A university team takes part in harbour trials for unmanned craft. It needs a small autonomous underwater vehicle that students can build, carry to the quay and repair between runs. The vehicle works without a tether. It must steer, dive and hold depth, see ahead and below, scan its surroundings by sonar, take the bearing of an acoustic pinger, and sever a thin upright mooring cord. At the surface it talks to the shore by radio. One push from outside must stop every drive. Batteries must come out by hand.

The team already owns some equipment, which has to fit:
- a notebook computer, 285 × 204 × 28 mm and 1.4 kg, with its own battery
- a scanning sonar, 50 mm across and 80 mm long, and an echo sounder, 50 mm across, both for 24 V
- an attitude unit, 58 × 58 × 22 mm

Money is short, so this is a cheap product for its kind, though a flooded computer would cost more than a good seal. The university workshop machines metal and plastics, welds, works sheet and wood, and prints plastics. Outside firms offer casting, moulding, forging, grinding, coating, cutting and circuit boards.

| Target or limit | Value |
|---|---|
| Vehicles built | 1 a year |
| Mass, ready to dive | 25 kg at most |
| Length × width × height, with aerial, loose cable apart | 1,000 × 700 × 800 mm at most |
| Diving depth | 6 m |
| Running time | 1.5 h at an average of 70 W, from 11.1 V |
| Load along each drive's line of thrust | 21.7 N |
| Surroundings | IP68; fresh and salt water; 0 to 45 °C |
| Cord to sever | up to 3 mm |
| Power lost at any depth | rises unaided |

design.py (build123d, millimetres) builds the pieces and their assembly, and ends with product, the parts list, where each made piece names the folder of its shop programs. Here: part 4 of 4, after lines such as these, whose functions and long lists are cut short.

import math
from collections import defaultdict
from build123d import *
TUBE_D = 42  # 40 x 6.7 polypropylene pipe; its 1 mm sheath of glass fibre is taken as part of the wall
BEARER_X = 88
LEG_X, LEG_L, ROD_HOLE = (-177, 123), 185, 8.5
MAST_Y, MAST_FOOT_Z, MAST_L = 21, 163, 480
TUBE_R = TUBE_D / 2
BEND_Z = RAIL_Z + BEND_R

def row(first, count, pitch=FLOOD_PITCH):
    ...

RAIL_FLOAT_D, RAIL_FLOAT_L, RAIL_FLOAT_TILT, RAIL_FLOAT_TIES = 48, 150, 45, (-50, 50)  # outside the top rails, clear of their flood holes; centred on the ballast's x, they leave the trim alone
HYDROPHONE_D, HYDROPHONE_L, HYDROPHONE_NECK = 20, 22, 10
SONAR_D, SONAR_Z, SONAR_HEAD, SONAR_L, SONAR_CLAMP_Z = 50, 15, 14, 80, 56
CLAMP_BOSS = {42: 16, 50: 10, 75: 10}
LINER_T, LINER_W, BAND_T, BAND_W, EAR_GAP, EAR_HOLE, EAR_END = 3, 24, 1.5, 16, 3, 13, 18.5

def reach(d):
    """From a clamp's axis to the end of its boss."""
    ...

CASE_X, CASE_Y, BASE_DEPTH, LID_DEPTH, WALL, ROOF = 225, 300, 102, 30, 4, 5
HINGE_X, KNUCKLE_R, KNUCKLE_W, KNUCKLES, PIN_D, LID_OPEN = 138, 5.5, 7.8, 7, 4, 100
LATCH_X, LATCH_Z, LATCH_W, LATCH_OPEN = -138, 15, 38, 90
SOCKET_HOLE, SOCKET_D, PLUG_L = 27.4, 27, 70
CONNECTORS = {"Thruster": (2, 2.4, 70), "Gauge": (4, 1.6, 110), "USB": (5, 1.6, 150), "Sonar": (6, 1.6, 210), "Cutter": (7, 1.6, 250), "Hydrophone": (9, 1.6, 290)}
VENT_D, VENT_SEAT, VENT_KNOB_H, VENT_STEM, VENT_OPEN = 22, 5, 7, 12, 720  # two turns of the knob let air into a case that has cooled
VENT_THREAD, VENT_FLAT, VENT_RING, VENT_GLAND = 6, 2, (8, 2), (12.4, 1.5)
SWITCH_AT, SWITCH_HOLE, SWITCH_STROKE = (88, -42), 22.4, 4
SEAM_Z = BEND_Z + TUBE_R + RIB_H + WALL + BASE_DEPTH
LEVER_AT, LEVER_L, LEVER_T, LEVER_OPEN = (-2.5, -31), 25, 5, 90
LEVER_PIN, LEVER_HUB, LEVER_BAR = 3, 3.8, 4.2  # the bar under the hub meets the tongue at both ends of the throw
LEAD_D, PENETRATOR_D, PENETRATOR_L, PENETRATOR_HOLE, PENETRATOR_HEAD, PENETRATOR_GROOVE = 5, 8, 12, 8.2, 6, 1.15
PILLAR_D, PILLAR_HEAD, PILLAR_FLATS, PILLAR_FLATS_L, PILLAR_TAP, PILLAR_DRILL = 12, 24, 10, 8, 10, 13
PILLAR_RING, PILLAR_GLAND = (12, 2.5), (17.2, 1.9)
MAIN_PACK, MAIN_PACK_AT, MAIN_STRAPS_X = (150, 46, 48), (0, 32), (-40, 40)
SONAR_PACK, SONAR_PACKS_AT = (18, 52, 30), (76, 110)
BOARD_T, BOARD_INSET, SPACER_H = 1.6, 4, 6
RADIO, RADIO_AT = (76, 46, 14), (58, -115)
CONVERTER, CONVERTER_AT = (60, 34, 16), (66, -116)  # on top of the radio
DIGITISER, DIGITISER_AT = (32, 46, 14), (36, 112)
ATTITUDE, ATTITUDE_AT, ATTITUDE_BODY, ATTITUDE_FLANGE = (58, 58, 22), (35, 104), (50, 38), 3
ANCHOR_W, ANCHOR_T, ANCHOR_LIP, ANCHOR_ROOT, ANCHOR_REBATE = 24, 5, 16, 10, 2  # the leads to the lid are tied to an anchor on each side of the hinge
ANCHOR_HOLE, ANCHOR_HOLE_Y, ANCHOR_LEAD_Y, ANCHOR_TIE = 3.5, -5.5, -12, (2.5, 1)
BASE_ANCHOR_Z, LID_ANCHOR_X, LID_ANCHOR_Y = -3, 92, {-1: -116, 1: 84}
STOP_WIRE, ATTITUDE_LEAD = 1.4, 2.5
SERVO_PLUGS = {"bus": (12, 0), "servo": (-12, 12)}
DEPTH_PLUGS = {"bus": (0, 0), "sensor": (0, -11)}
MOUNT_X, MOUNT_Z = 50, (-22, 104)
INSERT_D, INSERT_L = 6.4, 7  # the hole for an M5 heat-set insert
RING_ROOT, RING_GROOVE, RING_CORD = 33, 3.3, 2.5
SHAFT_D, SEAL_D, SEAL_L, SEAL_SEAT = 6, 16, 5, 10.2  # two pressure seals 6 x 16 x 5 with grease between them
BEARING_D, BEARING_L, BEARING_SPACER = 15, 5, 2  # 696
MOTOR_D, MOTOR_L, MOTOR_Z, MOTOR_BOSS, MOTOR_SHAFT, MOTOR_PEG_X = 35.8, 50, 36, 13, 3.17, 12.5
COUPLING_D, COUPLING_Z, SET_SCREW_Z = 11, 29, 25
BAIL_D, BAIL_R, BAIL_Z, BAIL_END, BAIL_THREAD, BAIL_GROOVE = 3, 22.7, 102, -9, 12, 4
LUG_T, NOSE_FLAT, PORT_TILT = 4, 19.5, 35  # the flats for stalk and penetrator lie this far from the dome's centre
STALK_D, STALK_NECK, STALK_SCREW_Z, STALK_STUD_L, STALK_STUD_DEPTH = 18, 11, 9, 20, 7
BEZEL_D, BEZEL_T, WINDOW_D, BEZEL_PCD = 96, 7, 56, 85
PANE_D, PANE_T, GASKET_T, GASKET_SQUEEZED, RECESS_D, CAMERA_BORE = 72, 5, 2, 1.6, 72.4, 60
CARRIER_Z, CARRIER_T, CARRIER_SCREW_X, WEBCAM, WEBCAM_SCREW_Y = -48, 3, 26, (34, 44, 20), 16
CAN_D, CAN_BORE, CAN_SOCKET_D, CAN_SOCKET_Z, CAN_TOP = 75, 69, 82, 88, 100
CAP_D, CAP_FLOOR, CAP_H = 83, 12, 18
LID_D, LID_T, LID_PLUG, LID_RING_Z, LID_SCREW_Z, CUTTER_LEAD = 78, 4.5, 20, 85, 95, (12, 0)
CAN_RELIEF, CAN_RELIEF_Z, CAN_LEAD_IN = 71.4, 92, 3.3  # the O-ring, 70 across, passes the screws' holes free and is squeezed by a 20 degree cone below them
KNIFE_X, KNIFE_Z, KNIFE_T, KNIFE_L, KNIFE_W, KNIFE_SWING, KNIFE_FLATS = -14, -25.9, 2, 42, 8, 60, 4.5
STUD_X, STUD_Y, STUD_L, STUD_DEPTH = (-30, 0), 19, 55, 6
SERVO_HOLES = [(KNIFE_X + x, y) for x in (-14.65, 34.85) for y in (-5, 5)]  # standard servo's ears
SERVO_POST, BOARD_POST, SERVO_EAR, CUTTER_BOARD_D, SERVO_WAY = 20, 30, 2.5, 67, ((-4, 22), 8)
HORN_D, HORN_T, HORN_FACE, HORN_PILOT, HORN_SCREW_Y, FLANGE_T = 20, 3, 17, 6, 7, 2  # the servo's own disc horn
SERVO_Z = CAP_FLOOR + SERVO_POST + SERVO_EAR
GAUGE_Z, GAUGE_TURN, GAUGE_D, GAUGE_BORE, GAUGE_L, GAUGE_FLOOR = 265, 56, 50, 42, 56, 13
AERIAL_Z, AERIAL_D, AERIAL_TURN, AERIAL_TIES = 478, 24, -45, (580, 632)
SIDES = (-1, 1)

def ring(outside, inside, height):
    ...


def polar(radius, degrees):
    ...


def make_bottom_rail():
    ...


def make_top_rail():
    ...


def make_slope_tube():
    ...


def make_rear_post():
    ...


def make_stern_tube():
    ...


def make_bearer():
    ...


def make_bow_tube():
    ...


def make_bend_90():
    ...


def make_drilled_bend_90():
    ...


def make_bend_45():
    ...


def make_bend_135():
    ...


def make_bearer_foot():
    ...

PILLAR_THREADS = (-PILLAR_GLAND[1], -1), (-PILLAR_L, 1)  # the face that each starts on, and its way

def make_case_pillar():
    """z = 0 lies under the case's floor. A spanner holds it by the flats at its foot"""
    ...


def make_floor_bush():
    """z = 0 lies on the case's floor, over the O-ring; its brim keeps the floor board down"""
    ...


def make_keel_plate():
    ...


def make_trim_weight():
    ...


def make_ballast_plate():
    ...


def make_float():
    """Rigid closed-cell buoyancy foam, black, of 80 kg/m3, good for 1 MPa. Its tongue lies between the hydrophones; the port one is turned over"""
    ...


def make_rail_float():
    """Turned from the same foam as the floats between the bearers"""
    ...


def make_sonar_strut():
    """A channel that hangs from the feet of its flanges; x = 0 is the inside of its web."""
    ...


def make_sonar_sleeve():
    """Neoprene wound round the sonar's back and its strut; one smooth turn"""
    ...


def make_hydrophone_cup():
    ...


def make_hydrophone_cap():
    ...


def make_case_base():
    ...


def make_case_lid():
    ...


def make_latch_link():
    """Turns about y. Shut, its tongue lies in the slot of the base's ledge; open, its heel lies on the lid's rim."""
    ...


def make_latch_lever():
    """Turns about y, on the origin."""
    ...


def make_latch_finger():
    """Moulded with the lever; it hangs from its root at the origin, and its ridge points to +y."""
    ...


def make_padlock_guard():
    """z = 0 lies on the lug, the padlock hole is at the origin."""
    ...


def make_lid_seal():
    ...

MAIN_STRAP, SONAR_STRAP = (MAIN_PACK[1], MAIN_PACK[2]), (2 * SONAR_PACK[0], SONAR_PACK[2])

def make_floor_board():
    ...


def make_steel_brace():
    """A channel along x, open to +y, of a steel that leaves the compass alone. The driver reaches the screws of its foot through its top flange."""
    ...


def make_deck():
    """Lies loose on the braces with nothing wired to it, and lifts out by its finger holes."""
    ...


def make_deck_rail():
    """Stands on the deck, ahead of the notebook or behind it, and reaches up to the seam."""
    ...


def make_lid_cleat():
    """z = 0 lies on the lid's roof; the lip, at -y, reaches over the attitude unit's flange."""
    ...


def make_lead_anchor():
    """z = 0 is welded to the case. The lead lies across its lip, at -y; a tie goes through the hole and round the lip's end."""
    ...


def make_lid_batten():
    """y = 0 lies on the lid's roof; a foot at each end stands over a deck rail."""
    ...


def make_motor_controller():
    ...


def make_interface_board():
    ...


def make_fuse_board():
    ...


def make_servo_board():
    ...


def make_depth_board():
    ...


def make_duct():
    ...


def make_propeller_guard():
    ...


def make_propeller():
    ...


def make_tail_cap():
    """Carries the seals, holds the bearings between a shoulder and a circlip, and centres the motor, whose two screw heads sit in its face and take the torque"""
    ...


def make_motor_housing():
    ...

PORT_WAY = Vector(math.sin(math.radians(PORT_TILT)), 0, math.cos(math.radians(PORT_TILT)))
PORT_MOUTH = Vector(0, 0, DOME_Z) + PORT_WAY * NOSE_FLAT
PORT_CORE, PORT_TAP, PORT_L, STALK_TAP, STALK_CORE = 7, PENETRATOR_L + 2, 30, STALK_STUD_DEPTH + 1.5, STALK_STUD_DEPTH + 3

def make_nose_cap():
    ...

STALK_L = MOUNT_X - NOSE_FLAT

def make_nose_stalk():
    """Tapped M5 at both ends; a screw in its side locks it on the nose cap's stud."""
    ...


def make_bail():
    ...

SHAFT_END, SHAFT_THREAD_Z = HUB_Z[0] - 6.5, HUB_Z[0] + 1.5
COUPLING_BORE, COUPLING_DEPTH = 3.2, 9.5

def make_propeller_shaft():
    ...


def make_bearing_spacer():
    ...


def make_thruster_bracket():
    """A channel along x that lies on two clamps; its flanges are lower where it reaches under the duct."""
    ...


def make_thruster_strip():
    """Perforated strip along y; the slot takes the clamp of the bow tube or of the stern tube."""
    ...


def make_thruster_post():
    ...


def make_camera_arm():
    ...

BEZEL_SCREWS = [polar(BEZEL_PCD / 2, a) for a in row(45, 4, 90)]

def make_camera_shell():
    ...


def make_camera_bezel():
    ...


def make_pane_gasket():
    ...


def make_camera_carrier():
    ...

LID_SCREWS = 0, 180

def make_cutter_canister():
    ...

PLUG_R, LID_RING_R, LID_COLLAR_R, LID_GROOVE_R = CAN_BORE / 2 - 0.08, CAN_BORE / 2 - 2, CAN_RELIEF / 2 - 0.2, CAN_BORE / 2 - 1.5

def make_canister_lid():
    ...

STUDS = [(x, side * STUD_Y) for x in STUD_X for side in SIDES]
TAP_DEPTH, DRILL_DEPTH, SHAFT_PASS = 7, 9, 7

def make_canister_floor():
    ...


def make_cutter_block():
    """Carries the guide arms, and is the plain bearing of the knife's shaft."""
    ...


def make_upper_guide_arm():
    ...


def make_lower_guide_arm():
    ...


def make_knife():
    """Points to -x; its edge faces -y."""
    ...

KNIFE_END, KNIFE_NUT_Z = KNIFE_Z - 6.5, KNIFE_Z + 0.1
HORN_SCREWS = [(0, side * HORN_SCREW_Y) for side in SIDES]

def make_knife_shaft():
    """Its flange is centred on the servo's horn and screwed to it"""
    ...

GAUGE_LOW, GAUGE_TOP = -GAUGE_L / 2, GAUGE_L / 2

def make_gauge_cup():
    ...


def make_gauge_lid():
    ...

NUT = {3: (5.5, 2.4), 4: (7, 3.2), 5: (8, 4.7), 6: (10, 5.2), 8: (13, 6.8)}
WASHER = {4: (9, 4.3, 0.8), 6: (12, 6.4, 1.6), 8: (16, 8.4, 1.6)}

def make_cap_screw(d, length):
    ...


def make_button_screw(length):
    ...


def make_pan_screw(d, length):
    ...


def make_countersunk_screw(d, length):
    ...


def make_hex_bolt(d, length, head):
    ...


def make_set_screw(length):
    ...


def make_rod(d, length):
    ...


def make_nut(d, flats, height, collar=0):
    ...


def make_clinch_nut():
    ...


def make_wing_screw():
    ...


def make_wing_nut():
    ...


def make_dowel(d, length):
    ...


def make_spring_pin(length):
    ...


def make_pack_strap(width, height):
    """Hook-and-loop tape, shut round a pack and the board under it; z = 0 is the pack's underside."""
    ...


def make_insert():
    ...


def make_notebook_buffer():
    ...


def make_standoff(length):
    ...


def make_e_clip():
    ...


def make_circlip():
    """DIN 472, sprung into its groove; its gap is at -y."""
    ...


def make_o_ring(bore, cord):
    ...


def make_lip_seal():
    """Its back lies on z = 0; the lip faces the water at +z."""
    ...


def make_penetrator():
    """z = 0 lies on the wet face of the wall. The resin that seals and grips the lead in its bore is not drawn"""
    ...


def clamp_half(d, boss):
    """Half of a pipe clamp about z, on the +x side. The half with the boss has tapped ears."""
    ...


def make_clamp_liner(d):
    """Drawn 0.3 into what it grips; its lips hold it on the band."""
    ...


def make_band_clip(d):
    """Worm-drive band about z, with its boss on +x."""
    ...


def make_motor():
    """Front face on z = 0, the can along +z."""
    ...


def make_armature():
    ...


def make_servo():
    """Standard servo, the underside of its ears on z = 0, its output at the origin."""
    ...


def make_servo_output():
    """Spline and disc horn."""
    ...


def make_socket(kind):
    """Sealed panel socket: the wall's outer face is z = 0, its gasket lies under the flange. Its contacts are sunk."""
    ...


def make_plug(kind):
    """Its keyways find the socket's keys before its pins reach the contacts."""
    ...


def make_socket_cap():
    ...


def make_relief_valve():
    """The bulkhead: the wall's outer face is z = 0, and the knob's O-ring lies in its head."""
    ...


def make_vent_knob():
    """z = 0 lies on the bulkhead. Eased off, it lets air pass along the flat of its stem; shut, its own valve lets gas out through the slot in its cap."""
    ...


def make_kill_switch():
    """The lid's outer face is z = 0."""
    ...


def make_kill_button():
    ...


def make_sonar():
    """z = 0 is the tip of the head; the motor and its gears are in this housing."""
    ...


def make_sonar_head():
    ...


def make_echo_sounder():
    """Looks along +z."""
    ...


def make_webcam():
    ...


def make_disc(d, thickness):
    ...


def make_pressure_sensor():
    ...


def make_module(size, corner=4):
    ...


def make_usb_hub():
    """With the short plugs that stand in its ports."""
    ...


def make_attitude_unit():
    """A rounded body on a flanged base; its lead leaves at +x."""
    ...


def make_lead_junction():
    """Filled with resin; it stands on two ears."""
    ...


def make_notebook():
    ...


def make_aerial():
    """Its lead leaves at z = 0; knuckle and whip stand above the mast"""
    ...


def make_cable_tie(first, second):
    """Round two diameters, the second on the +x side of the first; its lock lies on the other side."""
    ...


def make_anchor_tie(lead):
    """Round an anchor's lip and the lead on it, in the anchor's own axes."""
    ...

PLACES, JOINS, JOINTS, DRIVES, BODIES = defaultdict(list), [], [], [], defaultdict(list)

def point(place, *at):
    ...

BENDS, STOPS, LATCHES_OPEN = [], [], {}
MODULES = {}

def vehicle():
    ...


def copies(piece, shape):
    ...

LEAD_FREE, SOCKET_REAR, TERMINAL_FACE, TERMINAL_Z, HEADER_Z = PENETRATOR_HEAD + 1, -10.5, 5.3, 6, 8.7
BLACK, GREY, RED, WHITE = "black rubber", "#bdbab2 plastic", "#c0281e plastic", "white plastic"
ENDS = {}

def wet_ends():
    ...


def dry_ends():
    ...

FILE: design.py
def bends(corners, body="frame"):
    """Points and directions along a line whose corners are rounded as widely as its legs allow."""
    legs = [b - a for a, b in zip(corners, corners[1:])]
    ways = [leg.normalized() for leg in legs]
    turn = [0, *[(b - a).length / (b + a).length for a, b in zip(ways, ways[1:])], 0]  # tangent of half the angle
    room = [leg.length / max(a + b, 1e-6) for leg, a, b in zip(legs, turn, turn[1:])]
    line = [(corners[0], ways[0])]
    for k in range(1, len(legs)):
        radius, (before, after) = min(room[k - 1 : k + 1]), ways[k - 1 : k + 1]
        if turn[k] < 0.01:
            line.append((corners[k], after))
            continue
        start, inward, angle = corners[k] - before * radius * turn[k], (after - before * after.dot(before)).normalized(), 2 * math.atan(turn[k])
        steps = math.ceil(math.degrees(angle) / 50)
        for a in row(0, steps + 1, angle / steps):
            line.append((start + (before * math.sin(a) + inward * (1 - math.cos(a))) * radius, before * math.cos(a) + inward * math.sin(a)))
    line.append((corners[-1], ways[-1]))
    kept = [line[0], *[b for a, b in zip(line, line[1:-1]) if (b[0] - a[0]).length > 1.5 and (b[0] - corners[-1]).length > 1.5], line[-1]]
    return [[body, [round(v, 2) for v in at], [round(v, 4) for v in way]] for at, way in kept]


def tail(name, straight):
    place, inside = ENDS[name]
    return [Vector(point(place, 0, 0, straight)), place.position, *inside]


# A lead to the lid comes up behind the notebook and is tied on both sides of the hinge, pointing inboard at both ties. The 115 mm between them lie as a U
# inside the seal, which opens out to 80 mm with the lid and folds back the same way. For each lead: side, diameter, place beside its twin, and its corners on the lid.
LOOP_END_Y = {-1: -76, 1: 58}
LID_LEAD_X, STOP_TURN, STOP_TERMINAL_X = LID_ANCHOR_X + ANCHOR_LEAD_Y, (56, -141), SWITCH_AT[0] - 10.8


def stop_wire(twin):
    (x, y), shift, z = STOP_TURN, twin * STOP_WIRE / 2, SEAM_Z + LID_DEPTH - ANCHOR_T - STOP_WIRE / 2
    corners = (LID_LEAD_X - shift, y + shift), (x + shift, y + shift), (x + shift, SWITCH_AT[1] - 2 * twin), (STOP_TERMINAL_X, SWITCH_AT[1] - 2 * twin)
    return -1, STOP_WIRE, shift, [(*at, z) for at in corners]


LID_SPANS = {
    "kill switch 1": stop_wire(-1),
    "kill switch 2": stop_wire(1),
    "attitude unit": (1, ATTITUDE_LEAD, 0, [(LID_LEAD_X, ATTITUDE_AT[1], SEAM_Z + LID_DEPTH - ANCHOR_T - ATTITUDE_LEAD / 2), (ATTITUDE_AT[0] + ATTITUDE[0] / 2, ATTITUDE_AT[1], SEAM_Z + LID_DEPTH - ATTITUDE[2] / 2)]),
}


def cables():
    wet_ends()
    dry_ends()
    laid = []
    for d, finish, first, out, corners, back, last in RUNS:
        through = bends([*tail(first, out)[::-1], *map(Vector, corners), *tail(last, back)])
        if last in LID_SPANS:
            side, *_, on_lid = LID_SPANS[last]
            through += bends([Vector(on_lid[0][0], LOOP_END_Y[side], on_lid[0][2]), *map(Vector, on_lid)], "lid")
        laid.append({"d": d, "finish": finish, "through": through})
    for d, module, corners in SHORT_LEADS:
        laid.append({"d": d, "finish": RED, "through": bends([Vector(point(MODULES[module], *at)) for at in corners])})
    return laid


SERVO_BOARD_Z, SENSOR_Z = SERVO_Z + BOARD_POST, GAUGE_LOW + GAUGE_FLOOR + 1
SHORT_LEADS = [
    (2, "cutter", [(SERVO_WAY[0][0], 10, SERVO_Z + 20), (*SERVO_WAY[0], SERVO_Z + 20), (*SERVO_WAY[0], SERVO_BOARD_Z + 18), (*SERVO_PLUGS["servo"], SERVO_BOARD_Z + 18), (*SERVO_PLUGS["servo"], SERVO_BOARD_Z + HEADER_Z)]),
    (1, "depth gauge", [(0, -4.5, SENSOR_Z), (*DEPTH_PLUGS["sensor"], SENSOR_Z), (*DEPTH_PLUGS["sensor"], SENSOR_Z + SPACER_H - 1)]),
]


def along_bearer(*places):
    return [(BEARER_X + TUBE_R + LEAD_D / 2, y, BEND_Z) for y in places]


# A run: diameter, sheath, the end that it leaves, the straight from there, its corners, the straight to its other end, and that end.
RUNS = [
    (LEAD_D, GREY, "plug port 1", 21, [(-78, -250, 230), (-93, -238, 219), (-126, -205, 215), (-163, -174, 225), (-191, -134, 211), (-187, -110, 225)], 31, "front camera"),
    (LEAD_D, BLACK, "plug port 2", 27, [(32, -253, 269), (-11, -224, 279), (-35, -213, 260), (-160, -187, 225), (-236, -163, 217)], 22, "cutter"),
    (LEAD_D, BLACK, "plug port 3", 42, [(-128, -261, 244)], 36, "port thruster"),
    (LEAD_D, BLACK, "plug starboard 3", 51, [(-132, 252, 258)], 42, "starboard thruster"),
    (LEAD_D, BLACK, "plug port 4", 41, [(-24, -247, 238), (-70, -196, 218), (-30, -160, 206), (-35, -148, 126), (29, -87, 124), (89, -34, 85), (110, 4, 44)], 20, "sonar"),
    (LEAD_D, GREY, "plug starboard 1", 78, [(-168, 169, 236), (-225, 108, 245), (-300, 43, 293)], 26, "down camera"),
    (LEAD_D, BLACK, "plug starboard 2", 62, [(119, 242, 270), (159, 188, 274), (186, 126, 283), (229, 65, 298)], 55, "stern thruster"),
    (LEAD_D, BLACK, "plug bow 1", 7, [(-211, -94, 217), (-238, -99, 201), (-239, -75, 218), (-238, -68, 223), (-236, -61, 231), (-235, -53, 241), (-249, -29, 273)], 29, "bow thruster"),
    (LEAD_D, BLACK, "plug bow 2", 38, [(-270, 160, 220)], 24, "echo sounder"),
    (LEAD_D, BLACK, "plug aft", 36, [(224, 76, 326)], 40, "depth gauge"),
    (LEAD_D, BLACK, "aerial", 8, [(271, 18, 331), (373, 18, 221), (462, -4, 109), (430, -13, 10), (380, 13, 5), (150, 107, 64), *along_bearer(118, 96, -96, -117)], 25, "aerial entry"),
    (LEAD_D, BLACK, "junction out", 30, [(70, 26, 193), (71, 196, 193), (12, 207, 199), (18, 238, 213)], 21, "plug starboard 4"),
    (2.5, BLACK, "hydrophone 1", 9, [], 8, "junction 1"),
    (2.5, BLACK, "hydrophone 2", 9, [], 8, "junction 2"),
    (2.5, BLACK, "hydrophone 3", 9, [(50, 22, 170)], 12, "junction 3"),
    (3.5, RED, "main battery +", 17, [(127, -38, 304)], 5, "fuse battery +"),
    (3.5, BLACK, "main battery -", 12, [], 18, "fuse battery -"),
    (STOP_WIRE, RED, "fuse stop +", 2, [(46, -11, 246), (96, -84, 250)], 14, "kill switch 1"),
    (STOP_WIRE, RED, "fuse stop -", 2, [(50, -8, 241), (98, -77, 252)], 22, "kill switch 2"),
    (2.4, RED, "fuse port +", 10, [], 13, "port controller supply +"),
    (2.4, BLACK, "fuse port -", 15, [], 15, "port controller supply -"),
    (2.4, RED, "fuse starboard +", 9, [(113, 61, 258)], 10, "starboard controller supply +"),
    (2.4, BLACK, "fuse starboard -", 9, [(109, 60, 250)], 8, "starboard controller supply -"),
    (1.6, RED, "fuse auxiliary +", 8, [], 8, "interface supply +"),
    (1.6, BLACK, "fuse auxiliary -", 10, [(-2, -52, 235)], 5, "interface supply -"),
    (1.6, RED, "fuse hub +", 5, [], 6, "hub supply +"),
    (1.6, BLACK, "fuse hub -", 11, [], 8, "hub supply -"),
    (2, RED, "port controller motor 1 +", 58, [], 2, "socket port 3 +"),
    (2, BLACK, "port controller motor 1 -", 58, [], 2, "socket port 3 -"),
    (2, RED, "port controller motor 2 +", 15, [], 12, "socket bow 1 +"),
    (2, BLACK, "port controller motor 2 -", 11, [], 4, "socket bow 1 -"),
    (2, RED, "starboard controller motor 1 +", 19, [], 7, "socket starboard 3 +"),
    (2, BLACK, "starboard controller motor 1 -", 19, [], 7, "socket starboard 3 -"),
    (2, RED, "starboard controller motor 2 +", 13, [], 7, "socket starboard 2 +"),
    (2, BLACK, "starboard controller motor 2 -", 13, [], 7, "socket starboard 2 -"),
    (1.6, RED, "sonar battery 1 +", 3, [(101, -3, 237)], 8, "fuse pack 1 +"),
    (1.6, BLACK, "sonar battery 1 -", 4, [(93, -2, 231)], 6, "fuse pack 1 -"),
    (1.6, RED, "sonar battery 2 +", 20, [(80, 10, 236), (62, 2, 232)], 20, "fuse pack 2 +"),
    (1.6, BLACK, "sonar battery 2 -", 53, [(135, -103, 317)], 3, "fuse pack 2 -"),
    (1.4, RED, "fuse sonars +", 12, [(58, -60, 242)], 19, "converter supply +"),
    (1.4, BLACK, "fuse sonars -", 4, [(58, -60, 237)], 19, "converter supply -"),
    (3, BLACK, "notebook port", 40, [(-83, -73, 244)], 12, "hub notebook"),
    (3, GREY, "notebook starboard", 10, [], 25, "socket starboard 1"),
    (3, GREY, "hub spare", 17, [], 8, "socket bow 4"),
    (3, GREY, "hub front camera", 12, [(-69, -61, 250)], 3, "socket port 1"),
    (3, BLACK, "hub interface", 26, [], 17, "interface usb"),
    (3, BLACK, "hub radio", 18, [], 9, "radio usb"),
    (3, BLACK, "hub converter", 12, [], 8, "converter usb"),
    (3, BLACK, "hub digitiser", 10, [(73, -5, 261), (92, 43, 250)], 7, "digitiser usb"),
    (ATTITUDE_LEAD, WHITE, "hub attitude", 9, [(72, -11, 245), (89, 38, 241), (88, 63, 243)], 26, "attitude unit"),
    (3, GREY, "converter sonar", 10, [], 3, "socket port 4"),
    (3, GREY, "converter echo sounder", 9, [(-75, -11, 271)], 9, "socket bow 2"),
    (2.5, WHITE, "interface port", 10, [], 10, "port controller bus"),
    (2.5, WHITE, "interface starboard", 23, [(-89, 46, 251)], 8, "starboard controller bus"),
    (3, WHITE, "interface cutter", 9, [], 8, "socket port 2"),
    (2.5, WHITE, "interface gauge", 9, [(69, -2, 252)], 4, "socket aft"),
    (2.5, WHITE, "interface spare", 13, [], 8, "socket bow 3"),
    (2.5, WHITE, "digitiser in", 157, [], 1, "socket starboard 4"),
    (2.5, BLACK, "aerial pigtail", 7, [], 12, "radio aerial"),
]


# ======== Product
JET, ORANGE = "#101114 plastic", "#f2471c plastic"
CASE_AS_SOLD = "watertight protective case, 300 x 225 x 132 inside, moulded PP"
LATCH_AS_SOLD = "double-throw latch of the protective case, ABS"


def thread(d, pitch, start, end, male=False, at=(0, 0)):
    return [{"male": male, "d": d, "pitch": pitch, "from": [*at, start], "to": [*at, end]}]


def saddle_threads(d):
    ears = [{"male": False, "d": 5, "pitch": 0.8, "from": [EAR_GAP / 2, y, 0], "to": [EAR_GAP / 2 + BAND_T + 2, y, 0]} for y in (-d / 2 - EAR_HOLE, d / 2 + EAR_HOLE)]
    return ears + [{"male": False, "d": 8, "pitch": 1.25, "from": [reach(d), 0, 0], "to": [reach(d) - CLAMP_BOSS[d], 0, 0]}]


NOSE_THREADS = [{"male": False, "d": 5, "pitch": 0.8, "from": [NOSE_FLAT, 0, MOUNT_Z[1]], "to": [NOSE_FLAT - STALK_TAP, 0, MOUNT_Z[1]]},
                {"male": False, "d": PENETRATOR_D, "pitch": 1, "from": point(Pos(PORT_MOUTH), 0, 0, 0), "to": point(Pos(PORT_MOUTH), *PORT_WAY * -PORT_TAP)}]
STALK_THREADS = thread(5, 0.8, 0, STALK_L) + [{"male": False, "d": 3, "pitch": 0.5, "from": [STALK_D / 2, 0, STALK_SCREW_Z], "to": [2.5, 0, STALK_SCREW_Z]}]


def made(name, material, finish, threads=()):
    return {"folder": name.lower().replace(" ", "_"), "material": material, "finish": finish, **({"threads": threads} if threads else {})}


def unit(sold_as, material, finish, grams, threads=()):
    return {"bought": sold_as, "material": material, "finish": finish, "grams": grams, **({"threads": threads} if threads else {})}


def coding(kind):
    count, d, angle = CONNECTORS[kind]
    return f"{count} poles, keyed at {angle} degrees, IP68, {12 if d > 2 else 5} A"


def stainless(standard):
    return {"bought": standard, "material": "stainless steel 316", "finish": "stainless steel"}


if __name__ == "__main__":
    order = vehicle()
    assembly = Compound(children=[
        *copies("Bottom rail", make_bottom_rail()),  # Bottom rail
        *copies("Top rail", make_top_rail()),  # Top rail
        *copies("Slope tube", make_slope_tube()),  # Slope tube
        *copies("Rear post", make_rear_post()),  # Rear post
        *copies("Bow tube", make_bow_tube()),  # Bow tube
        *copies("Stern tube", make_stern_tube()),  # Stern tube
        *copies("Bearer", make_bearer()),  # Bearer
        *copies("Bearer foot", make_bearer_foot()),  # Bearer foot
        *copies("Bend 90", make_bend_90()),  # Bend 90
        *copies("Drilled bend 90", make_drilled_bend_90()),  # Drilled bend 90
        *copies("Bend 45", make_bend_45()),  # Bend 45
        *copies("Bend 135", make_bend_135()),  # Bend 135
        *copies("Leg", make_rod(8, LEG_L)),  # Leg
        *copies("Mast", make_rod(8, MAST_L)),  # Mast
        *copies("Long nut", make_nut(8, 13, 30)),  # Long nut
        *copies("Wing nut", make_wing_nut()),  # Wing nut
        *copies("Keel plate", make_keel_plate()),  # Keel plate
        *copies("Trim weight", make_trim_weight()),  # Trim weight
        *copies("Ballast plate", make_ballast_plate()),  # Ballast plate
        *copies("Ballast bolt with thread lock", make_hex_bolt(6, 16, 4)),  # Ballast bolt with thread lock
        *copies("Clinch nut M6", make_clinch_nut()),  # Clinch nut M6
        *copies("Float", make_float()),  # Float
        *copies("Rail float", make_rail_float()),  # Rail float
        *copies("Sonar strut", make_sonar_strut()),  # Sonar strut
        *copies("Sonar sleeve", make_sonar_sleeve()),  # Sonar sleeve
        *copies("Sonar", make_sonar()),  # Sonar
        *copies("Sonar head", make_sonar_head()),  # Sonar head
        *copies("Hydrophone cup", make_hydrophone_cup()),  # Hydrophone cup
        *copies("Hydrophone cap", make_hydrophone_cap()),  # Hydrophone cap
        *copies("Piezo disc", make_disc(14, 2)),  # Piezo disc
        *copies("Hydrophone nut", make_nut(10, 16, 5)),  # Hydrophone nut
        *copies("Lead junction", make_lead_junction()),  # Lead junction
        *copies("Case base", make_case_base()),  # Case base
        *copies("Case lid", make_case_lid()),  # Case lid
        *copies("Latch link", make_latch_link()),  # Latch link
        *copies("Latch lever", make_latch_lever()),  # Latch lever
        *copies("Latch finger", make_latch_finger()),  # Latch finger
        *copies("Lever pin", make_dowel(LEVER_PIN, 36)),  # Lever pin
        *copies("Base padlock guard", make_padlock_guard()),  # Base padlock guard
        *copies("Lid padlock guard", make_padlock_guard()),  # Lid padlock guard
        *copies("Lid seal", make_lid_seal()),  # Lid seal
        *copies("Hinge pin", make_spring_pin(55)),  # Hinge pin
        *copies("Latch pin", make_spring_pin(45)),  # Latch pin
        *copies("Main pack strap", make_pack_strap(*MAIN_STRAP)),  # Main pack strap
        *copies("Sonar pack strap", make_pack_strap(*SONAR_STRAP)),  # Sonar pack strap
        *copies("Thruster socket", make_socket("Thruster")),  # Thruster socket
        *copies("Gauge socket", make_socket("Gauge")),  # Gauge socket
        *copies("USB socket", make_socket("USB")),  # USB socket
        *copies("Sonar socket", make_socket("Sonar")),  # Sonar socket
        *copies("Cutter socket", make_socket("Cutter")),  # Cutter socket
        *copies("Hydrophone socket", make_socket("Hydrophone")),  # Hydrophone socket
        *copies("Socket gasket", ring(37, SOCKET_D, 1)),  # Socket gasket
        *copies("Socket nut", make_nut(SOCKET_D, 32, 4)),  # Socket nut
        *copies("Thruster plug", make_plug("Thruster")),  # Thruster plug
        *copies("Gauge plug", make_plug("Gauge")),  # Gauge plug
        *copies("USB plug", make_plug("USB")),  # USB plug
        *copies("Sonar plug", make_plug("Sonar")),  # Sonar plug
        *copies("Cutter plug", make_plug("Cutter")),  # Cutter plug
        *copies("Hydrophone plug", make_plug("Hydrophone")),  # Hydrophone plug
        *copies("Socket cap", make_socket_cap()),  # Socket cap
        *copies("Relief valve", make_relief_valve()),  # Relief valve
        *copies("Vent knob", make_vent_knob()),  # Vent knob
        *copies("Vent O-ring", make_o_ring(*VENT_RING)),  # Vent O-ring
        *copies("Valve gasket", ring(20, 12, 1)),  # Valve gasket
        *copies("Valve nut", make_nut(12, 17, 4)),  # Valve nut
        *copies("Kill switch", make_kill_switch()),  # Kill switch
        *copies("Kill button", make_kill_button()),  # Kill button
        *copies("Switch gasket", ring(33, 22, 1)),  # Switch gasket
        *copies("Switch nut", make_nut(22, 27, 4)),  # Switch nut
        *copies("Penetrator", make_penetrator()),  # Penetrator
        *copies("Penetrator O-ring", make_o_ring(PENETRATOR_D, 1.5)),  # Penetrator O-ring
        *copies("Penetrator nut", make_nut(PENETRATOR_D, 13, 4)),  # Penetrator nut
        *copies("Case pillar", make_case_pillar()),  # Case pillar
        *copies("Pillar O-ring", make_o_ring(*PILLAR_RING)),  # Pillar O-ring
        *copies("Floor bush", make_floor_bush()),  # Floor bush
        *copies("Case bolt with thread lock", make_hex_bolt(6, 20, 4)),  # Case bolt with thread lock
        *copies("Keel bolt with thread lock", make_hex_bolt(6, 12, 4)),  # Keel bolt with thread lock
        *copies("Weight bolt", make_hex_bolt(6, 75, 4)),  # Weight bolt
        *copies("Notebook buffer", make_notebook_buffer()),  # Notebook buffer
        *copies("Floor board", make_floor_board()),  # Floor board
        *copies("Steel brace", make_steel_brace()),  # Steel brace
        *copies("Deck", make_deck()),  # Deck
        *copies("Deck rail", make_deck_rail()),  # Deck rail
        *copies("Lid batten", make_lid_batten()),  # Lid batten
        *copies("Lid cleat", make_lid_cleat()),  # Lid cleat
        *copies("Lead anchor", make_lead_anchor()),  # Lead anchor
        *copies("Stop lead tie", make_anchor_tie(STOP_WIRE)),  # Stop lead tie
        *copies("Attitude lead tie", make_anchor_tie(ATTITUDE_LEAD)),  # Attitude lead tie
        *copies("Motor controller", make_motor_controller()),  # Motor controller
        *copies("Interface board", make_interface_board()),  # Interface board
        *copies("Fuse board", make_fuse_board()),  # Fuse board
        *copies("Servo board", make_servo_board()),  # Servo board
        *copies("Depth board", make_depth_board()),  # Depth board
        *copies("Main battery", make_module(MAIN_PACK)),  # Main battery
        *copies("Sonar battery", make_module(SONAR_PACK)),  # Sonar battery
        *copies("Notebook", make_notebook()),  # Notebook
        *copies("USB hub", make_usb_hub()),  # USB hub
        *copies("Wireless adapter", make_module(RADIO)),  # Wireless adapter
        *copies("Serial converter", make_module(CONVERTER)),  # Serial converter
        *copies("Hydrophone digitiser", make_module(DIGITISER)),  # Hydrophone digitiser
        *copies("Attitude unit", make_attitude_unit()),  # Attitude unit
        *copies("Duct", make_duct()),  # Duct
        *copies("Propeller guard", make_propeller_guard()),  # Propeller guard
        *copies("Propeller", make_propeller()),  # Propeller
        *copies("Tail cap", make_tail_cap()),  # Tail cap
        *copies("Motor housing", make_motor_housing()),  # Motor housing
        *copies("Nose cap", make_nose_cap()),  # Nose cap
        *copies("Nose stalk", make_nose_stalk()),  # Nose stalk
        *copies("Stalk stud with thread lock", make_rod(5, STALK_STUD_L)),  # Stalk stud with thread lock
        *copies("Bail", make_bail()),  # Bail
        *copies("Propeller shaft", make_propeller_shaft()),  # Propeller shaft
        *copies("Bearing spacer", make_bearing_spacer()),  # Bearing spacer
        *copies("Motor", make_motor()),  # Motor
        *copies("Armature", make_armature()),  # Armature
        *copies("Bearing inner ring", ring(8.9, SHAFT_D, BEARING_L)),  # Bearing inner ring
        *copies("Bearing outer ring", ring(BEARING_D, 9.4, BEARING_L)),  # Bearing outer ring
        *copies("Lip seal", make_lip_seal()),  # Lip seal
        *copies("Housing O-ring", make_o_ring(RING_ROOT - 0.5, RING_CORD)),  # Housing O-ring
        *copies("Buffer ring", make_o_ring(30, 2)),  # Buffer ring
        *copies("Canister O-ring", make_o_ring(2 * LID_RING_R - 0.5, RING_CORD)),  # Canister O-ring
        *copies("E-clip", make_e_clip()),  # E-clip
        *copies("Circlip", make_circlip()),  # Circlip
        *copies("Drive pin", make_dowel(2, 14)),  # Drive pin
        *copies("Coupling screw with thread lock", make_set_screw(4)),  # Coupling screw with thread lock
        *copies("Motor screw", make_cap_screw(3, 4)),  # Motor screw
        *copies("Mount insert", make_insert()),  # Mount insert
        *copies("Thruster bracket", make_thruster_bracket()),  # Thruster bracket
        *copies("Thruster strip", make_thruster_strip()),  # Thruster strip
        *copies("Thruster post", make_thruster_post()),  # Thruster post
        *copies("Camera arm", make_camera_arm()),  # Camera arm
        *copies("Bracket screw with thread lock", make_cap_screw(5, 8)),  # Bracket screw with thread lock
        *copies("Post screw with thread lock", make_cap_screw(5, 50)),  # Post screw with thread lock
        *copies("Boss screw with thread lock", make_button_screw(12)),  # Boss screw with thread lock
        *copies("Clamp saddle 42", clamp_half(42, boss=True)),  # Clamp saddle 42
        *copies("Clamp strap 42", clamp_half(42, boss=False)),  # Clamp strap 42
        *copies("Clamp liner 42", make_clamp_liner(42)),  # Clamp liner 42
        *copies("Clamp saddle 75", clamp_half(75, boss=True)),  # Clamp saddle 75
        *copies("Clamp strap 75", clamp_half(75, boss=False)),  # Clamp strap 75
        *copies("Clamp liner 75", make_clamp_liner(75)),  # Clamp liner 75
        *copies("Band clip", make_band_clip(SONAR_D)),  # Band clip
        *copies("Clamp screw", make_pan_screw(5, 12)),  # Clamp screw
        *copies("Wing screw", make_wing_screw()),  # Wing screw
        *copies("Short stud with thread lock", make_rod(8, 16)),  # Short stud with thread lock
        *copies("Clamp stud 35", make_rod(8, 35)),  # Clamp stud 35
        *copies("Clamp stud 42", make_rod(8, 42)),  # Clamp stud 42
        *copies("Camera shell", make_camera_shell()),  # Camera shell
        *copies("Camera bezel", make_camera_bezel()),  # Camera bezel
        *copies("Pane gasket", make_pane_gasket()),  # Pane gasket
        *copies("Camera carrier", make_camera_carrier()),  # Camera carrier
        *copies("Pane", make_disc(PANE_D, PANE_T)),  # Pane
        *copies("Webcam", make_webcam()),  # Webcam
        *copies("Bezel screw", make_countersunk_screw(4, 16)),  # Bezel screw
        *copies("Cutter canister", make_cutter_canister()),  # Cutter canister
        *copies("Canister lid", make_canister_lid()),  # Canister lid
        *copies("Canister floor", make_canister_floor()),  # Canister floor
        *copies("Cutter block", make_cutter_block()),  # Cutter block
        *copies("Upper guide arm", make_upper_guide_arm()),  # Upper guide arm
        *copies("Lower guide arm", make_lower_guide_arm()),  # Lower guide arm
        *copies("Knife", make_knife()),  # Knife
        *copies("Knife shaft", make_knife_shaft()),  # Knife shaft
        *copies("Servo", make_servo()),  # Servo
        *copies("Servo output", make_servo_output()),  # Servo output
        *copies("Servo standoff", make_standoff(SERVO_POST)),  # Servo standoff
        *copies("Board standoff", make_standoff(BOARD_POST)),  # Board standoff
        *copies("Cutter stud", make_rod(3, STUD_L)),  # Cutter stud
        *copies("Lid screw", make_set_screw(8)),  # Lid screw
        *copies("Knife nut", make_nut(4, *NUT[4], collar=1.8)),  # Knife nut
        *copies("Echo sounder", make_echo_sounder()),  # Echo sounder
        *copies("Gauge cup", make_gauge_cup()),  # Gauge cup
        *copies("Gauge lid", make_gauge_lid()),  # Gauge lid
        *copies("Pressure sensor", make_pressure_sensor()),  # Pressure sensor
        *copies("Aerial", make_aerial()),  # Aerial
        *copies("Aerial tie", make_cable_tie(8, AERIAL_D)),  # Aerial tie
        *copies("Lead tie", make_cable_tie(TUBE_D, LEAD_D)),  # Lead tie
        *copies("Float tie", make_cable_tie(TUBE_D, RAIL_FLOAT_D)),  # Float tie
        *copies("Nut M3", make_nut(3, *NUT[3])),  # Nut M3
        *copies("Nut M8", make_nut(8, *NUT[8])),  # Nut M8
        *copies("Nut M8 with thread lock", make_nut(8, *NUT[8])),  # Nut M8 with thread lock
        *copies("Lock nut M3", make_nut(3, *NUT[3], collar=1.6)),  # Lock nut M3
        *copies("Lock nut M8", make_nut(8, *NUT[8], collar=2.4)),  # Lock nut M8
        *copies("Lock nut M4", make_nut(4, *NUT[4], collar=1.8)),  # Lock nut M4
        *copies("Lock nut M6", make_nut(6, *NUT[6], collar=1.8)),  # Lock nut M6

        *copies("Washer M4", ring(*WASHER[4])),  # Washer M4
        *copies("Washer M6", ring(*WASHER[6])),  # Washer M6
        *copies("Washer M8", ring(*WASHER[8])),  # Washer M8
        *copies("Strut screw", make_cap_screw(4, 12)),  # Strut screw
        *copies("Screw M3", make_pan_screw(3, 8)),  # Screw M3
        *copies("Short screw M3", make_pan_screw(3, 6)),  # Short screw M3
        *copies("Tapping screw", make_pan_screw(2.9, 9.5)),  # Tapping screw
        *copies("Board screw", make_pan_screw(2.9, 16)),  # Board screw
        *copies("Horn screw with thread lock", make_pan_screw(3, 5)),  # Horn screw with thread lock
        *copies("Board spacer", ring(6, 3.2, SPACER_H)),  # Board spacer
    ])

    product = {
        "name": "HANSE autonomous underwater vehicle",
        "yearly": 1,
        "pieces": {
            "Bottom rail": made("Bottom rail", "PP", JET),
            "Top rail": made("Top rail", "PP", JET),
            "Slope tube": made("Slope tube", "PP", JET),
            "Rear post": made("Rear post", "PP", JET),
            "Bow tube": made("Bow tube", "PP", JET),
            "Stern tube": made("Stern tube", "PP", JET),
            "Bearer": made("Bearer", "PP", JET),
            "Bearer foot": made("Bearer foot", "PP", JET),
            "Bend 90": made("Bend 90", "PP", JET),
            "Drilled bend 90": made("Drilled bend 90", "PP", JET),
            "Bend 45": made("Bend 45", "PP", JET),
            "Bend 135": made("Bend 135", "PP", JET),
            "Leg": stainless("ROD M8x185"),
            "Mast": stainless("ROD M8x480"),
            "Long nut": unit("coupling nut M8 x 30, A4", "stainless steel 316", "stainless steel", 23, thread(8, 1.25, 0, 30)),
            "Wing nut": stainless("DIN315 M8"),
            "Keel plate": made("Keel plate", "aluminium 5052-H32", "black paint"),
            "Trim weight": made("Trim weight", "mild steel S235", "black paint"),
            "Ballast plate": made("Ballast plate", "mild steel S235", "black paint"),
            "Ballast bolt with thread lock": stainless("ISO4017 M6x16"),
            "Clinch nut M6": stainless("CLINCH M6"),
            "Float": made("Float", "foam", JET),
            "Rail float": made("Rail float", "foam", JET),
            "Sonar strut": made("Sonar strut", "stainless steel 316", "stainless steel"),
            "Sonar sleeve": made("Sonar sleeve", "rubber CR", "black rubber"),
            "Sonar": unit("scanning sonar 850 kHz, 24 V, with geared stepper and encoder", "aluminium", "#8d8a84 aluminium", 230),
            "Sonar head": unit("scanning sonar 850 kHz, 24 V, with geared stepper and encoder", "polyurethane", "#b0242c plastic", 35),
            "Hydrophone cup": made("Hydrophone cup", "PVC", JET),
            "Hydrophone cap": made("Hydrophone cap", "PVC", JET, thread(HYDROPHONE_NECK, 1.5, 2.5, 11, male=True)),
            "Piezo disc": unit("piezo disc 14 x 2 mm", "ceramic", "brass", 2.3),
            "Hydrophone nut": stainless("ISO4035 M10"),
            "Lead junction": unit("resin-filled cable junction, IP68, three screened leads to one", "polyurethane", JET, 20),
            "Case base": unit(f"{CASE_AS_SOLD}: base", "PP", ORANGE, 790),
            "Case lid": unit(f"{CASE_AS_SOLD}: lid", "PP", ORANGE, 570),
            "Latch link": unit(LATCH_AS_SOLD, "ABS", ORANGE, 11.5),
            "Latch lever": unit(LATCH_AS_SOLD, "ABS", ORANGE, 5.6),
            "Latch finger": {**unit(LATCH_AS_SOLD, "ABS", ORANGE, 0.12), "flexible": True},
            "Lever pin": stainless("ISO2338 3x36"),
            "Base padlock guard": unit(f"{CASE_AS_SOLD}: base", "stainless steel 316", "stainless steel", 3.6),
            "Lid padlock guard": unit(f"{CASE_AS_SOLD}: lid", "stainless steel 316", "stainless steel", 3.6),
            "Lid seal": unit("O-ring cord 5 mm, soft silicone, 25 Shore A, spliced", "silicone", "black rubber", 24),
            "Hinge pin": unit("slotted spring pin ISO 13337 4 x 55, light duty, A4", "stainless steel 316", "stainless steel", 2.3),
            "Latch pin": unit("slotted spring pin ISO 13337 4 x 45, light duty, A4", "stainless steel 316", "stainless steel", 1.9),
            "Main pack strap": unit("hook-and-loop battery strap 20 x 250, nylon", "fabric", "black fabric", 4),
            "Sonar pack strap": unit("hook-and-loop battery strap 20 x 200, nylon", "fabric", "black fabric", 3),
            **{f"{kind} socket": unit(f"sealed circular panel socket, {coding(kind)}", "PA6", JET, 24, thread(SOCKET_D, 1.5, 0, -10.5, male=True) + thread(30, 2, 5, 17, male=True)) for kind in CONNECTORS},
            "Socket gasket": unit("flat gasket 27 x 37 x 1, EPDM", "rubber EPDM", "black rubber", 0.6),
            "Socket nut": unit("panel nut M27 x 1.5, nylon", "PA6", JET, 1.5, thread(SOCKET_D, 1.5, 0, 4)),
            **{f"{kind} plug": unit(f"sealed circular cable plug, {coding(kind)}", "PA6", "#1c1d20 plastic", 45, thread(30, 2, 7, 17)) for kind in CONNECTORS},
            "Socket cap": unit("sealing cap for circular socket, IP68", "PA6", JET, 8, thread(30, 2, 7, 17)),
            "Relief valve": unit("bulkhead M12 x 1.5 of a pressure relief valve, tapped M6, IP68", "PA6", JET, 3, thread(12, 1.5, 0, -10, male=True) + thread(VENT_THREAD, 1, VENT_SEAT - VENT_GLAND[1], -10)),
            "Vent knob": unit("purge screw M6 with knurled knob and built-in relief valve, opens outward at 0.1 bar, IP68", "PA6", JET, 3, thread(VENT_THREAD, 1, -1, -VENT_STEM, male=True)),
            "Vent O-ring": {"bought": "ORING 8x2", "material": "rubber NBR"},
            "Valve gasket": unit("flat gasket 12 x 20 x 1, EPDM", "rubber EPDM", "black rubber", 0.3),
            "Valve nut": unit("panel nut M12 x 1.5, nylon", "PA6", JET, 1, thread(12, 1.5, 0, 4)),
            "Kill switch": unit("emergency stop button 22 mm, 46 mm head, short body, IP68, 1 NC 1 A 24 V", "PA6", "light grey plastic", 35, thread(22, 1.5, 0, -12, male=True)),
            "Kill button": unit("emergency stop button 22 mm, 46 mm head, short body, IP68, 1 NC 1 A 24 V", "PA6", "#c4182c plastic", 18),
            "Switch gasket": unit("flat gasket 22 x 33 x 1, EPDM", "rubber EPDM", "black rubber", 0.6),
            "Switch nut": unit("panel nut M22 x 1.5, nylon", "PA6", JET, 1.5, thread(22, 1.5, 0, 4)),
            "Penetrator": unit("potted cable penetrator M8 x 1 for a 5 mm lead, A4, 10 bar", "stainless steel 316", "#17181a steel", 8, thread(PENETRATOR_D, 1, 0, -PENETRATOR_L, male=True)),
            "Penetrator O-ring": {"bought": "ORING 8x1.5", "material": "rubber NBR"},
            "Penetrator nut": stainless("ISO4035 M8x1"),
            "Case pillar": made("Case pillar", "stainless steel 316", "stainless steel", [t for face, way in PILLAR_THREADS for t in thread(6, 1, face, face + way * PILLAR_TAP)]),
            "Pillar O-ring": {"bought": "ORING 12x2.5", "material": "rubber NBR"},
            "Floor bush": made("Floor bush", "aluminium 6061-T6", "aluminium"),
            "Case bolt with thread lock": stainless("ISO4017 M6x20"),
            "Keel bolt with thread lock": stainless("ISO4017 M6x12"),
            "Weight bolt": stainless("ISO4017 M6x75"),
            "Notebook buffer": unit("self-adhesive foam block 30 x 9 x 7, EPDM sponge", "foam", "black rubber", 0.3),
            "Floor board": made("Floor board", "plywood", "birch"),
            "Steel brace": made("Steel brace", "stainless steel 316", "stainless steel"),
            "Deck": made("Deck", "plywood", "birch"),
            "Deck rail": made("Deck rail", "plywood", "birch"),
            "Lid batten": made("Lid batten", "beech", "beech"),
            "Lid cleat": made("Lid cleat", "PP", ORANGE),
            "Lead anchor": made("Lead anchor", "PP", ORANGE),
            "Stop lead tie": unit("cable tie 2.5 x 100, nylon", "PA6", "white plastic", 0.2),
            "Attitude lead tie": unit("cable tie 2.5 x 100, nylon", "PA6", "white plastic", 0.2),
            "Motor controller": made("Motor controller", "FR4", "green"),
            "Interface board": made("Interface board", "FR4", "green"),
            "Fuse board": made("Fuse board", "FR4", "green"),
            "Servo board": made("Servo board", "FR4", "green"),
            "Depth board": made("Depth board", "FR4", "green"),
            "Main battery": unit("lithium-polymer battery 3S, 11.1 V 10 Ah, with protection and thermistor, XT60 and balance plugs", "lithium polymer", "blue plastic", 780),
            "Sonar battery": unit("lithium-polymer battery 3S, 11.1 V 0.74 Ah, with protection and thermistor, keyed and balance plugs", "lithium polymer", "blue plastic", 62),
            "Notebook": unit("notebook computer 11.6 inch, with its own battery", "PC-ABS", "dark grey plastic", 1400),
            "USB hub": unit("USB hub, 7 ports, powered from 7 to 24 V, with short plugs", "ABS", JET, 65),
            "Wireless adapter": unit("USB wireless adapter 2.4 GHz with aerial socket", "ABS", "light grey plastic", 55),
            "Serial converter": unit("USB to dual RS232 converter, optically isolated, with terminals for the devices' supply", "ABS", JET, 45),
            "Hydrophone digitiser": unit("USB audio converter with piezo preamplifiers, 4 channels sampled together at 192 kHz, 5 V", "ABS", JET, 30),
            "Attitude unit": unit("attitude and heading reference unit, USB", "ABS", "#f07a1e plastic", 50),
            "Duct": made("Duct", "PA12", "#17181a plastic"),
            "Propeller guard": made("Propeller guard", "acetal (POM)", "#17181a plastic"),
            "Propeller": made("Propeller", "PA12", "#7ed321 paint"),
            "Tail cap": made("Tail cap", "aluminium 6061-T6", "#17181a anodised"),
            "Motor housing": made("Motor housing", "aluminium 6061-T6", "#17181a anodised"),
            "Nose cap": made("Nose cap", "aluminium 6061-T6", "#17181a anodised", NOSE_THREADS),
            "Nose stalk": made("Nose stalk", "aluminium 6061-T6", "#17181a anodised", STALK_THREADS),
            "Stalk stud with thread lock": stainless("ROD M5x20"),
            "Bail": made("Bail", "stainless steel 316", "stainless steel", [t for side in SIDES for t in thread(3, 0.5, BAIL_END, BAIL_END + BAIL_THREAD, True, (0, side * BAIL_R))]),
            "Propeller shaft": made("Propeller shaft", "stainless steel 316", "stainless steel", thread(4, 0.7, SHAFT_END, SHAFT_THREAD_Z, male=True) + [{"male": False, "d": 3, "pitch": 0.5, "from": [0, COUPLING_D / 2, SET_SCREW_Z], "to": [0, COUPLING_BORE / 2, SET_SCREW_Z]}]),
            "Bearing spacer": made("Bearing spacer", "aluminium 6061-T6", "aluminium"),
            "Motor": unit("brushed DC motor 36 x 50, 19 V 4.25 A, 4500 rpm, 0.12 N m, with suppression capacitors", "steel", "zinc steel", 125, [t for side in SIDES for t in thread(3, 0.5, 0, 4.2, at=(side * MOTOR_PEG_X, 0))]),
            "Armature": unit("brushed DC motor 36 x 50, 19 V 4.25 A, 4500 rpm, 0.12 N m, with suppression capacitors", "steel", "copper", 85),
            "Bearing inner ring": {"bought": "BEARING 696"},
            "Bearing outer ring": {"bought": "BEARING 696"},
            "Lip seal": unit("pressure shaft seal 6 x 16 x 5, short lip, 3 bar at 3000 rpm, fkm, stainless spring", "rubber FKM", "black rubber", 2),
            "Housing O-ring": {"bought": "ORING 32.5x2.5", "material": "rubber NBR"},
            "Buffer ring": {"bought": "ORING 30x2", "material": "rubber NBR"},
            "Canister O-ring": {"bought": "ORING 64.5x2.5", "material": "rubber NBR"},
            "E-clip": stainless("DIN6799 5"),
            "Circlip": unit("bore circlip DIN 472 15 x 1, groove 15.7 x 1.1, stainless", "stainless spring steel 301", "stainless steel", 0.57),
            "Drive pin": stainless("ISO2338 2x14"),
            "Coupling screw with thread lock": stainless("ISO4026 M3x4"),
            "Motor screw": stainless("ISO4762 M3x4"),
            "Mount insert": unit("heat-set insert M5 x 7, knurl 7.1 for a 6.4 hole, A4", "stainless steel 316", "stainless steel", 1, thread(5, 0.8, 0, -INSERT_L)),
            "Thruster bracket": made("Thruster bracket", "aluminium 5052-H32", "aluminium"),
            "Thruster strip": made("Thruster strip", "stainless steel 316", "stainless steel"),
            "Thruster post": made("Thruster post", "aluminium 6061-T6", "#17181a anodised"),
            "Camera arm": made("Camera arm", "stainless steel 316", "stainless steel"),
            "Bracket screw with thread lock": stainless("ISO4762 M5x8"),
            "Post screw with thread lock": stainless("ISO4762 M5x50"),
            "Boss screw with thread lock": stainless("ISO7380 M8x12"),
            "Clamp saddle 42": unit("pipe clamp 42 mm, A4, half with M8 boss", "stainless steel 316", "stainless steel", 38, saddle_threads(42)),
            "Clamp strap 42": unit("pipe clamp 42 mm, A4, plain half", "stainless steel 316", "stainless steel", 20),
            "Clamp liner 42": unit("pipe clamp 42 mm, EPDM liner", "rubber EPDM", "black rubber", 9),
            "Clamp saddle 75": unit("pipe clamp 75 mm, A4, half with M8 boss", "stainless steel 316", "stainless steel", 43, saddle_threads(75)),
            "Clamp strap 75": unit("pipe clamp 75 mm, A4, plain half", "stainless steel 316", "stainless steel", 31),
            "Clamp liner 75": unit("pipe clamp 75 mm, EPDM liner", "rubber EPDM", "black rubber", 15),
            "Band clip": unit("worm-drive band clip 40 to 60 mm, 20 wide, A4, with M8 boss", "stainless steel 316", "stainless steel", 45, saddle_threads(SONAR_D)[2:]),
            "Clamp screw": stainless("ISO7045 M5x12"),
            "Wing screw": unit("wing screw M5 x 16, DIN 316, A4", "stainless steel 316", "stainless steel", 8.2, thread(5, 0.8, 0, -16, male=True)),
            "Short stud with thread lock": stainless("ROD M8x16"),
            "Clamp stud 35": stainless("ROD M8x35"),
            "Clamp stud 42": stainless("ROD M8x42"),
            "Camera shell": made("Camera shell", "PVC", "#9a9da1 plastic", [t for at in BEZEL_SCREWS for t in thread(4, 0.7, -BEZEL_T, -17, at=at)]),
            "Camera bezel": made("Camera bezel", "PVC", "#a9acb0 plastic"),
            "Pane gasket": made("Pane gasket", "rubber EPDM", "black rubber"),
            "Camera carrier": made("Camera carrier", "acetal (POM)", JET),
            "Pane": unit("toughened glass disc 72 x 5", "glass", "clear", 51),
            "Webcam": unit("USB webcam, 640 x 480", "ABS", "#26282b plastic", 35, [t for side in SIDES for t in thread(3, 0.5, 0, 6.5, at=(0, side * WEBCAM_SCREW_Y))]),
            "Bezel screw": stainless("ISO10642 M4x16"),
            "Cutter canister": made("Cutter canister", "PVC", "#9c9b98 plastic", [{"male": False, "d": 3, "pitch": 0.5, "from": [*polar(CAN_SOCKET_D / 2, a), LID_SCREW_Z], "to": [*polar(CAN_RELIEF / 2, a), LID_SCREW_Z]} for a in LID_SCREWS]),
            "Canister lid": made("Canister lid", "PVC", "#9c9b98 plastic"),
            "Canister floor": made("Canister floor", "PVC", "#9c9b98 plastic", [t for at in STUDS for t in thread(3, 0.5, 0, TAP_DEPTH, at=at)] + [t for at in SERVO_HOLES for t in thread(3, 0.5, CAP_FLOOR, CAP_FLOOR - TAP_DEPTH, at=at)]),
            "Cutter block": made("Cutter block", "acetal (POM)", "white plastic"),
            "Upper guide arm": made("Upper guide arm", "acetal (POM)", "white plastic"),
            "Lower guide arm": made("Lower guide arm", "acetal (POM)", "white plastic"),
            "Knife": made("Knife", "stainless steel 420", "stainless steel"),
            "Knife shaft": made("Knife shaft", "stainless steel 316", "stainless steel", thread(4, 0.7, KNIFE_END, KNIFE_Z - 1, male=True)),
            "Servo": unit("hobby servo standard 55 g, metal gears, potentiometer, 1 N m, with aluminium disc horn", "PA6-GF30", JET, 53.8),
            "Servo output": unit("hobby servo standard 55 g, metal gears, potentiometer, 1 N m, with aluminium disc horn", "aluminium", "aluminium", 3.6, [t for at in HORN_SCREWS for t in thread(3, 0.5, HORN_FACE, HORN_FACE - HORN_T, at=at)]),
            "Servo standoff": unit("brass pillar M3 x 20, hexagonal, with a 6 mm stud", "brass", "brass", 4.5, thread(3, 0.5, 0, -6, male=True) + thread(3, 0.5, SERVO_POST, SERVO_POST - 6.5)),
            "Board standoff": unit("brass pillar M3 x 30, hexagonal, with a 6 mm stud", "brass", "brass", 6.6, thread(3, 0.5, 0, -6, male=True) + thread(3, 0.5, BOARD_POST, BOARD_POST - 6.5)),
            "Cutter stud": stainless("ROD M3x55"),
            "Lid screw": stainless("ISO4026 M3x8"),
            "Knife nut": {"bought": "ISO10511 M4", "material": "brass", "finish": "brass"},
            "Echo sounder": unit("echo sounder 675 kHz, 24 V", "aluminium", "#a3a19b aluminium", 190),
            "Gauge cup": made("Gauge cup", "PVC", "dark grey plastic"),
            "Gauge lid": made("Gauge lid", "PVC", "dark grey plastic"),
            "Pressure sensor": unit("pressure sensor 14 bar absolute, 16 bit, 3 V", "ceramic", "white plastic", 1),
            "Aerial": unit("outdoor aerial 2.4 GHz with lead", "ABS", "#22252c plastic", 70),
            "Aerial tie": unit("cable tie 4.8 x 200, nylon", "PA6", JET, 1.2),
            "Lead tie": unit("cable tie 4.8 x 250, nylon", "PA6", JET, 1.5),
            "Float tie": unit("cable tie 4.8 x 300, nylon", "PA6", JET, 1.9),
            "Nut M3": stainless("ISO4032 M3"),
            "Nut M8": stainless("ISO4032 M8"),
            "Nut M8 with thread lock": stainless("ISO4032 M8"),
            "Lock nut M3": stainless("ISO10511 M3"),
            "Lock nut M8": stainless("ISO7040 M8"),
            "Lock nut M4": stainless("ISO10511 M4"),
            "Lock nut M6": stainless("ISO7040 M6"),
            "Washer M4": stainless("ISO7089 M4"),
            "Washer M6": stainless("ISO7089 M6"),
            "Washer M8": stainless("ISO7089 M8"),
            "Strut screw": stainless("ISO4762 M4x12"),
            "Screw M3": stainless("ISO7045 M3x8"),
            "Short screw M3": stainless("ISO7045 M3x6"),
            "Tapping screw": stainless("TAPPING 2.9x9.5"),
            "Board screw": stainless("TAPPING 2.9x16"),
            "Horn screw with thread lock": stainless("ISO7045 M3x5"),
            "Board spacer": unit("round spacer M3 x 6, bore 3.2, outside 6, nylon", "PA6", "white plastic", 0.14),
        },
        "bodies": {"frame": ["Bottom rail-1"], **BODIES},
        "joins": JOINS,
        "joints": JOINTS,
        "drives": DRIVES,
        "stops": STOPS,
        "bends": BENDS,
        "balances": True,
        # Supply rails
        #   11.1 V, 10 Ah main battery > XT60 plug > 30 A fuse > 30 A relay > 15 A fuse and XT30 plug for each motor controller, 3 A fuse for interface board, cutter and USB hub.
        #     Each controller has two 30 A bridges; each thruster takes 3.3 A running (4.25 A rated) and 10 A for the instant that it starts, through a 12 A socket and a two-core lead of 1 mm2.
        #     The cutter's board makes 5 V, 2 A for the servo, whose potentiometer is its own.
        #   22.2 V, 0.74 Ah from the two sonar batteries, each on a keyed plug, in series > 1 A fuse > second relay > terminals of the serial converter
        #     > scanning sonar with its stepper (0.15 A) and echo sounder (0.1 A). This rail shares no wire with the others.
        #   Stop loop: 30 A fuse > 0.5 A resettable fuse > kill switch > the coils of both relays, 0.1 A. Pressed, or with a wire broken, it cuts both rails:
        #     no drive runs, no pack drains, and no outside socket has either on it.
        #   5 V, 1.2 A from the hub's own regulator > front camera, attitude unit, wireless adapter, serial converter, hydrophone digitiser, interface board and the spare USB socket.
        #     I2C and 5 V go from the interface board to both motor controllers, the cutter, the depth gauge and the spare I2C socket.
        #     The digitiser samples the three hydrophones together every 5 microseconds; their signals lie up to 115 apart.
        #   No plug fits another circuit's socket: thrusters 2 poles, 5 V with I2C 4, USB with its screen 5, 22.2 V with RS232 6, the cutter's 11.1 V with I2C 7, hydrophones 9, each with its own key.
        #   The notebook runs on its own battery, and feeds the down camera.
        #   All packs are unplugged, unstrapped and charged outside the case.
        "cables": cables(),
        "order": order,
        "show": [{"move": {"bow thruster": 1080, "stern thruster": 1080, "sonar": 90}, "seconds": 1.5, "steady": True},
                 {"move": {"port thruster": 1440, "starboard thruster": 1440, "bow thruster": 2160, "stern thruster": 2160, "sonar": 270}, "seconds": 2, "steady": True},
                 {"move": {"knife": KNIFE_SWING, "port thruster": 1800, "starboard thruster": 1080, "sonar": 315}, "seconds": 0.5},
                 {"move": {"knife": 0, "sonar": 360}, "seconds": 0.5},
                 {"move": {"kill switch": SWITCH_STROKE, "vent": VENT_OPEN}, "seconds": 0.4},
                 {"move": {"port lever": LEVER_OPEN, "starboard lever": LEVER_OPEN}, "seconds": 0.4},
                 {"move": {"port latch": LATCH_OPEN, "starboard latch": LATCH_OPEN}, "seconds": 0.4},
                 {"move": {"lid": LID_OPEN}, "seconds": 1.1}],
        "spec": {"grams": 20000, "depth_m": 6, "volts": 11.1, "watts": 70, "run_hours": 1.5, "ip": 68, "use": "outdoor, wet", "celsius": [0, 45],
                 "loads": [{"on": "Duct-1", "newtons": 21.7, "way": [0, 0, 1]}, {"on": "Duct-3", "newtons": 21.7, "way": [-1, 0, 0]}]},
    }
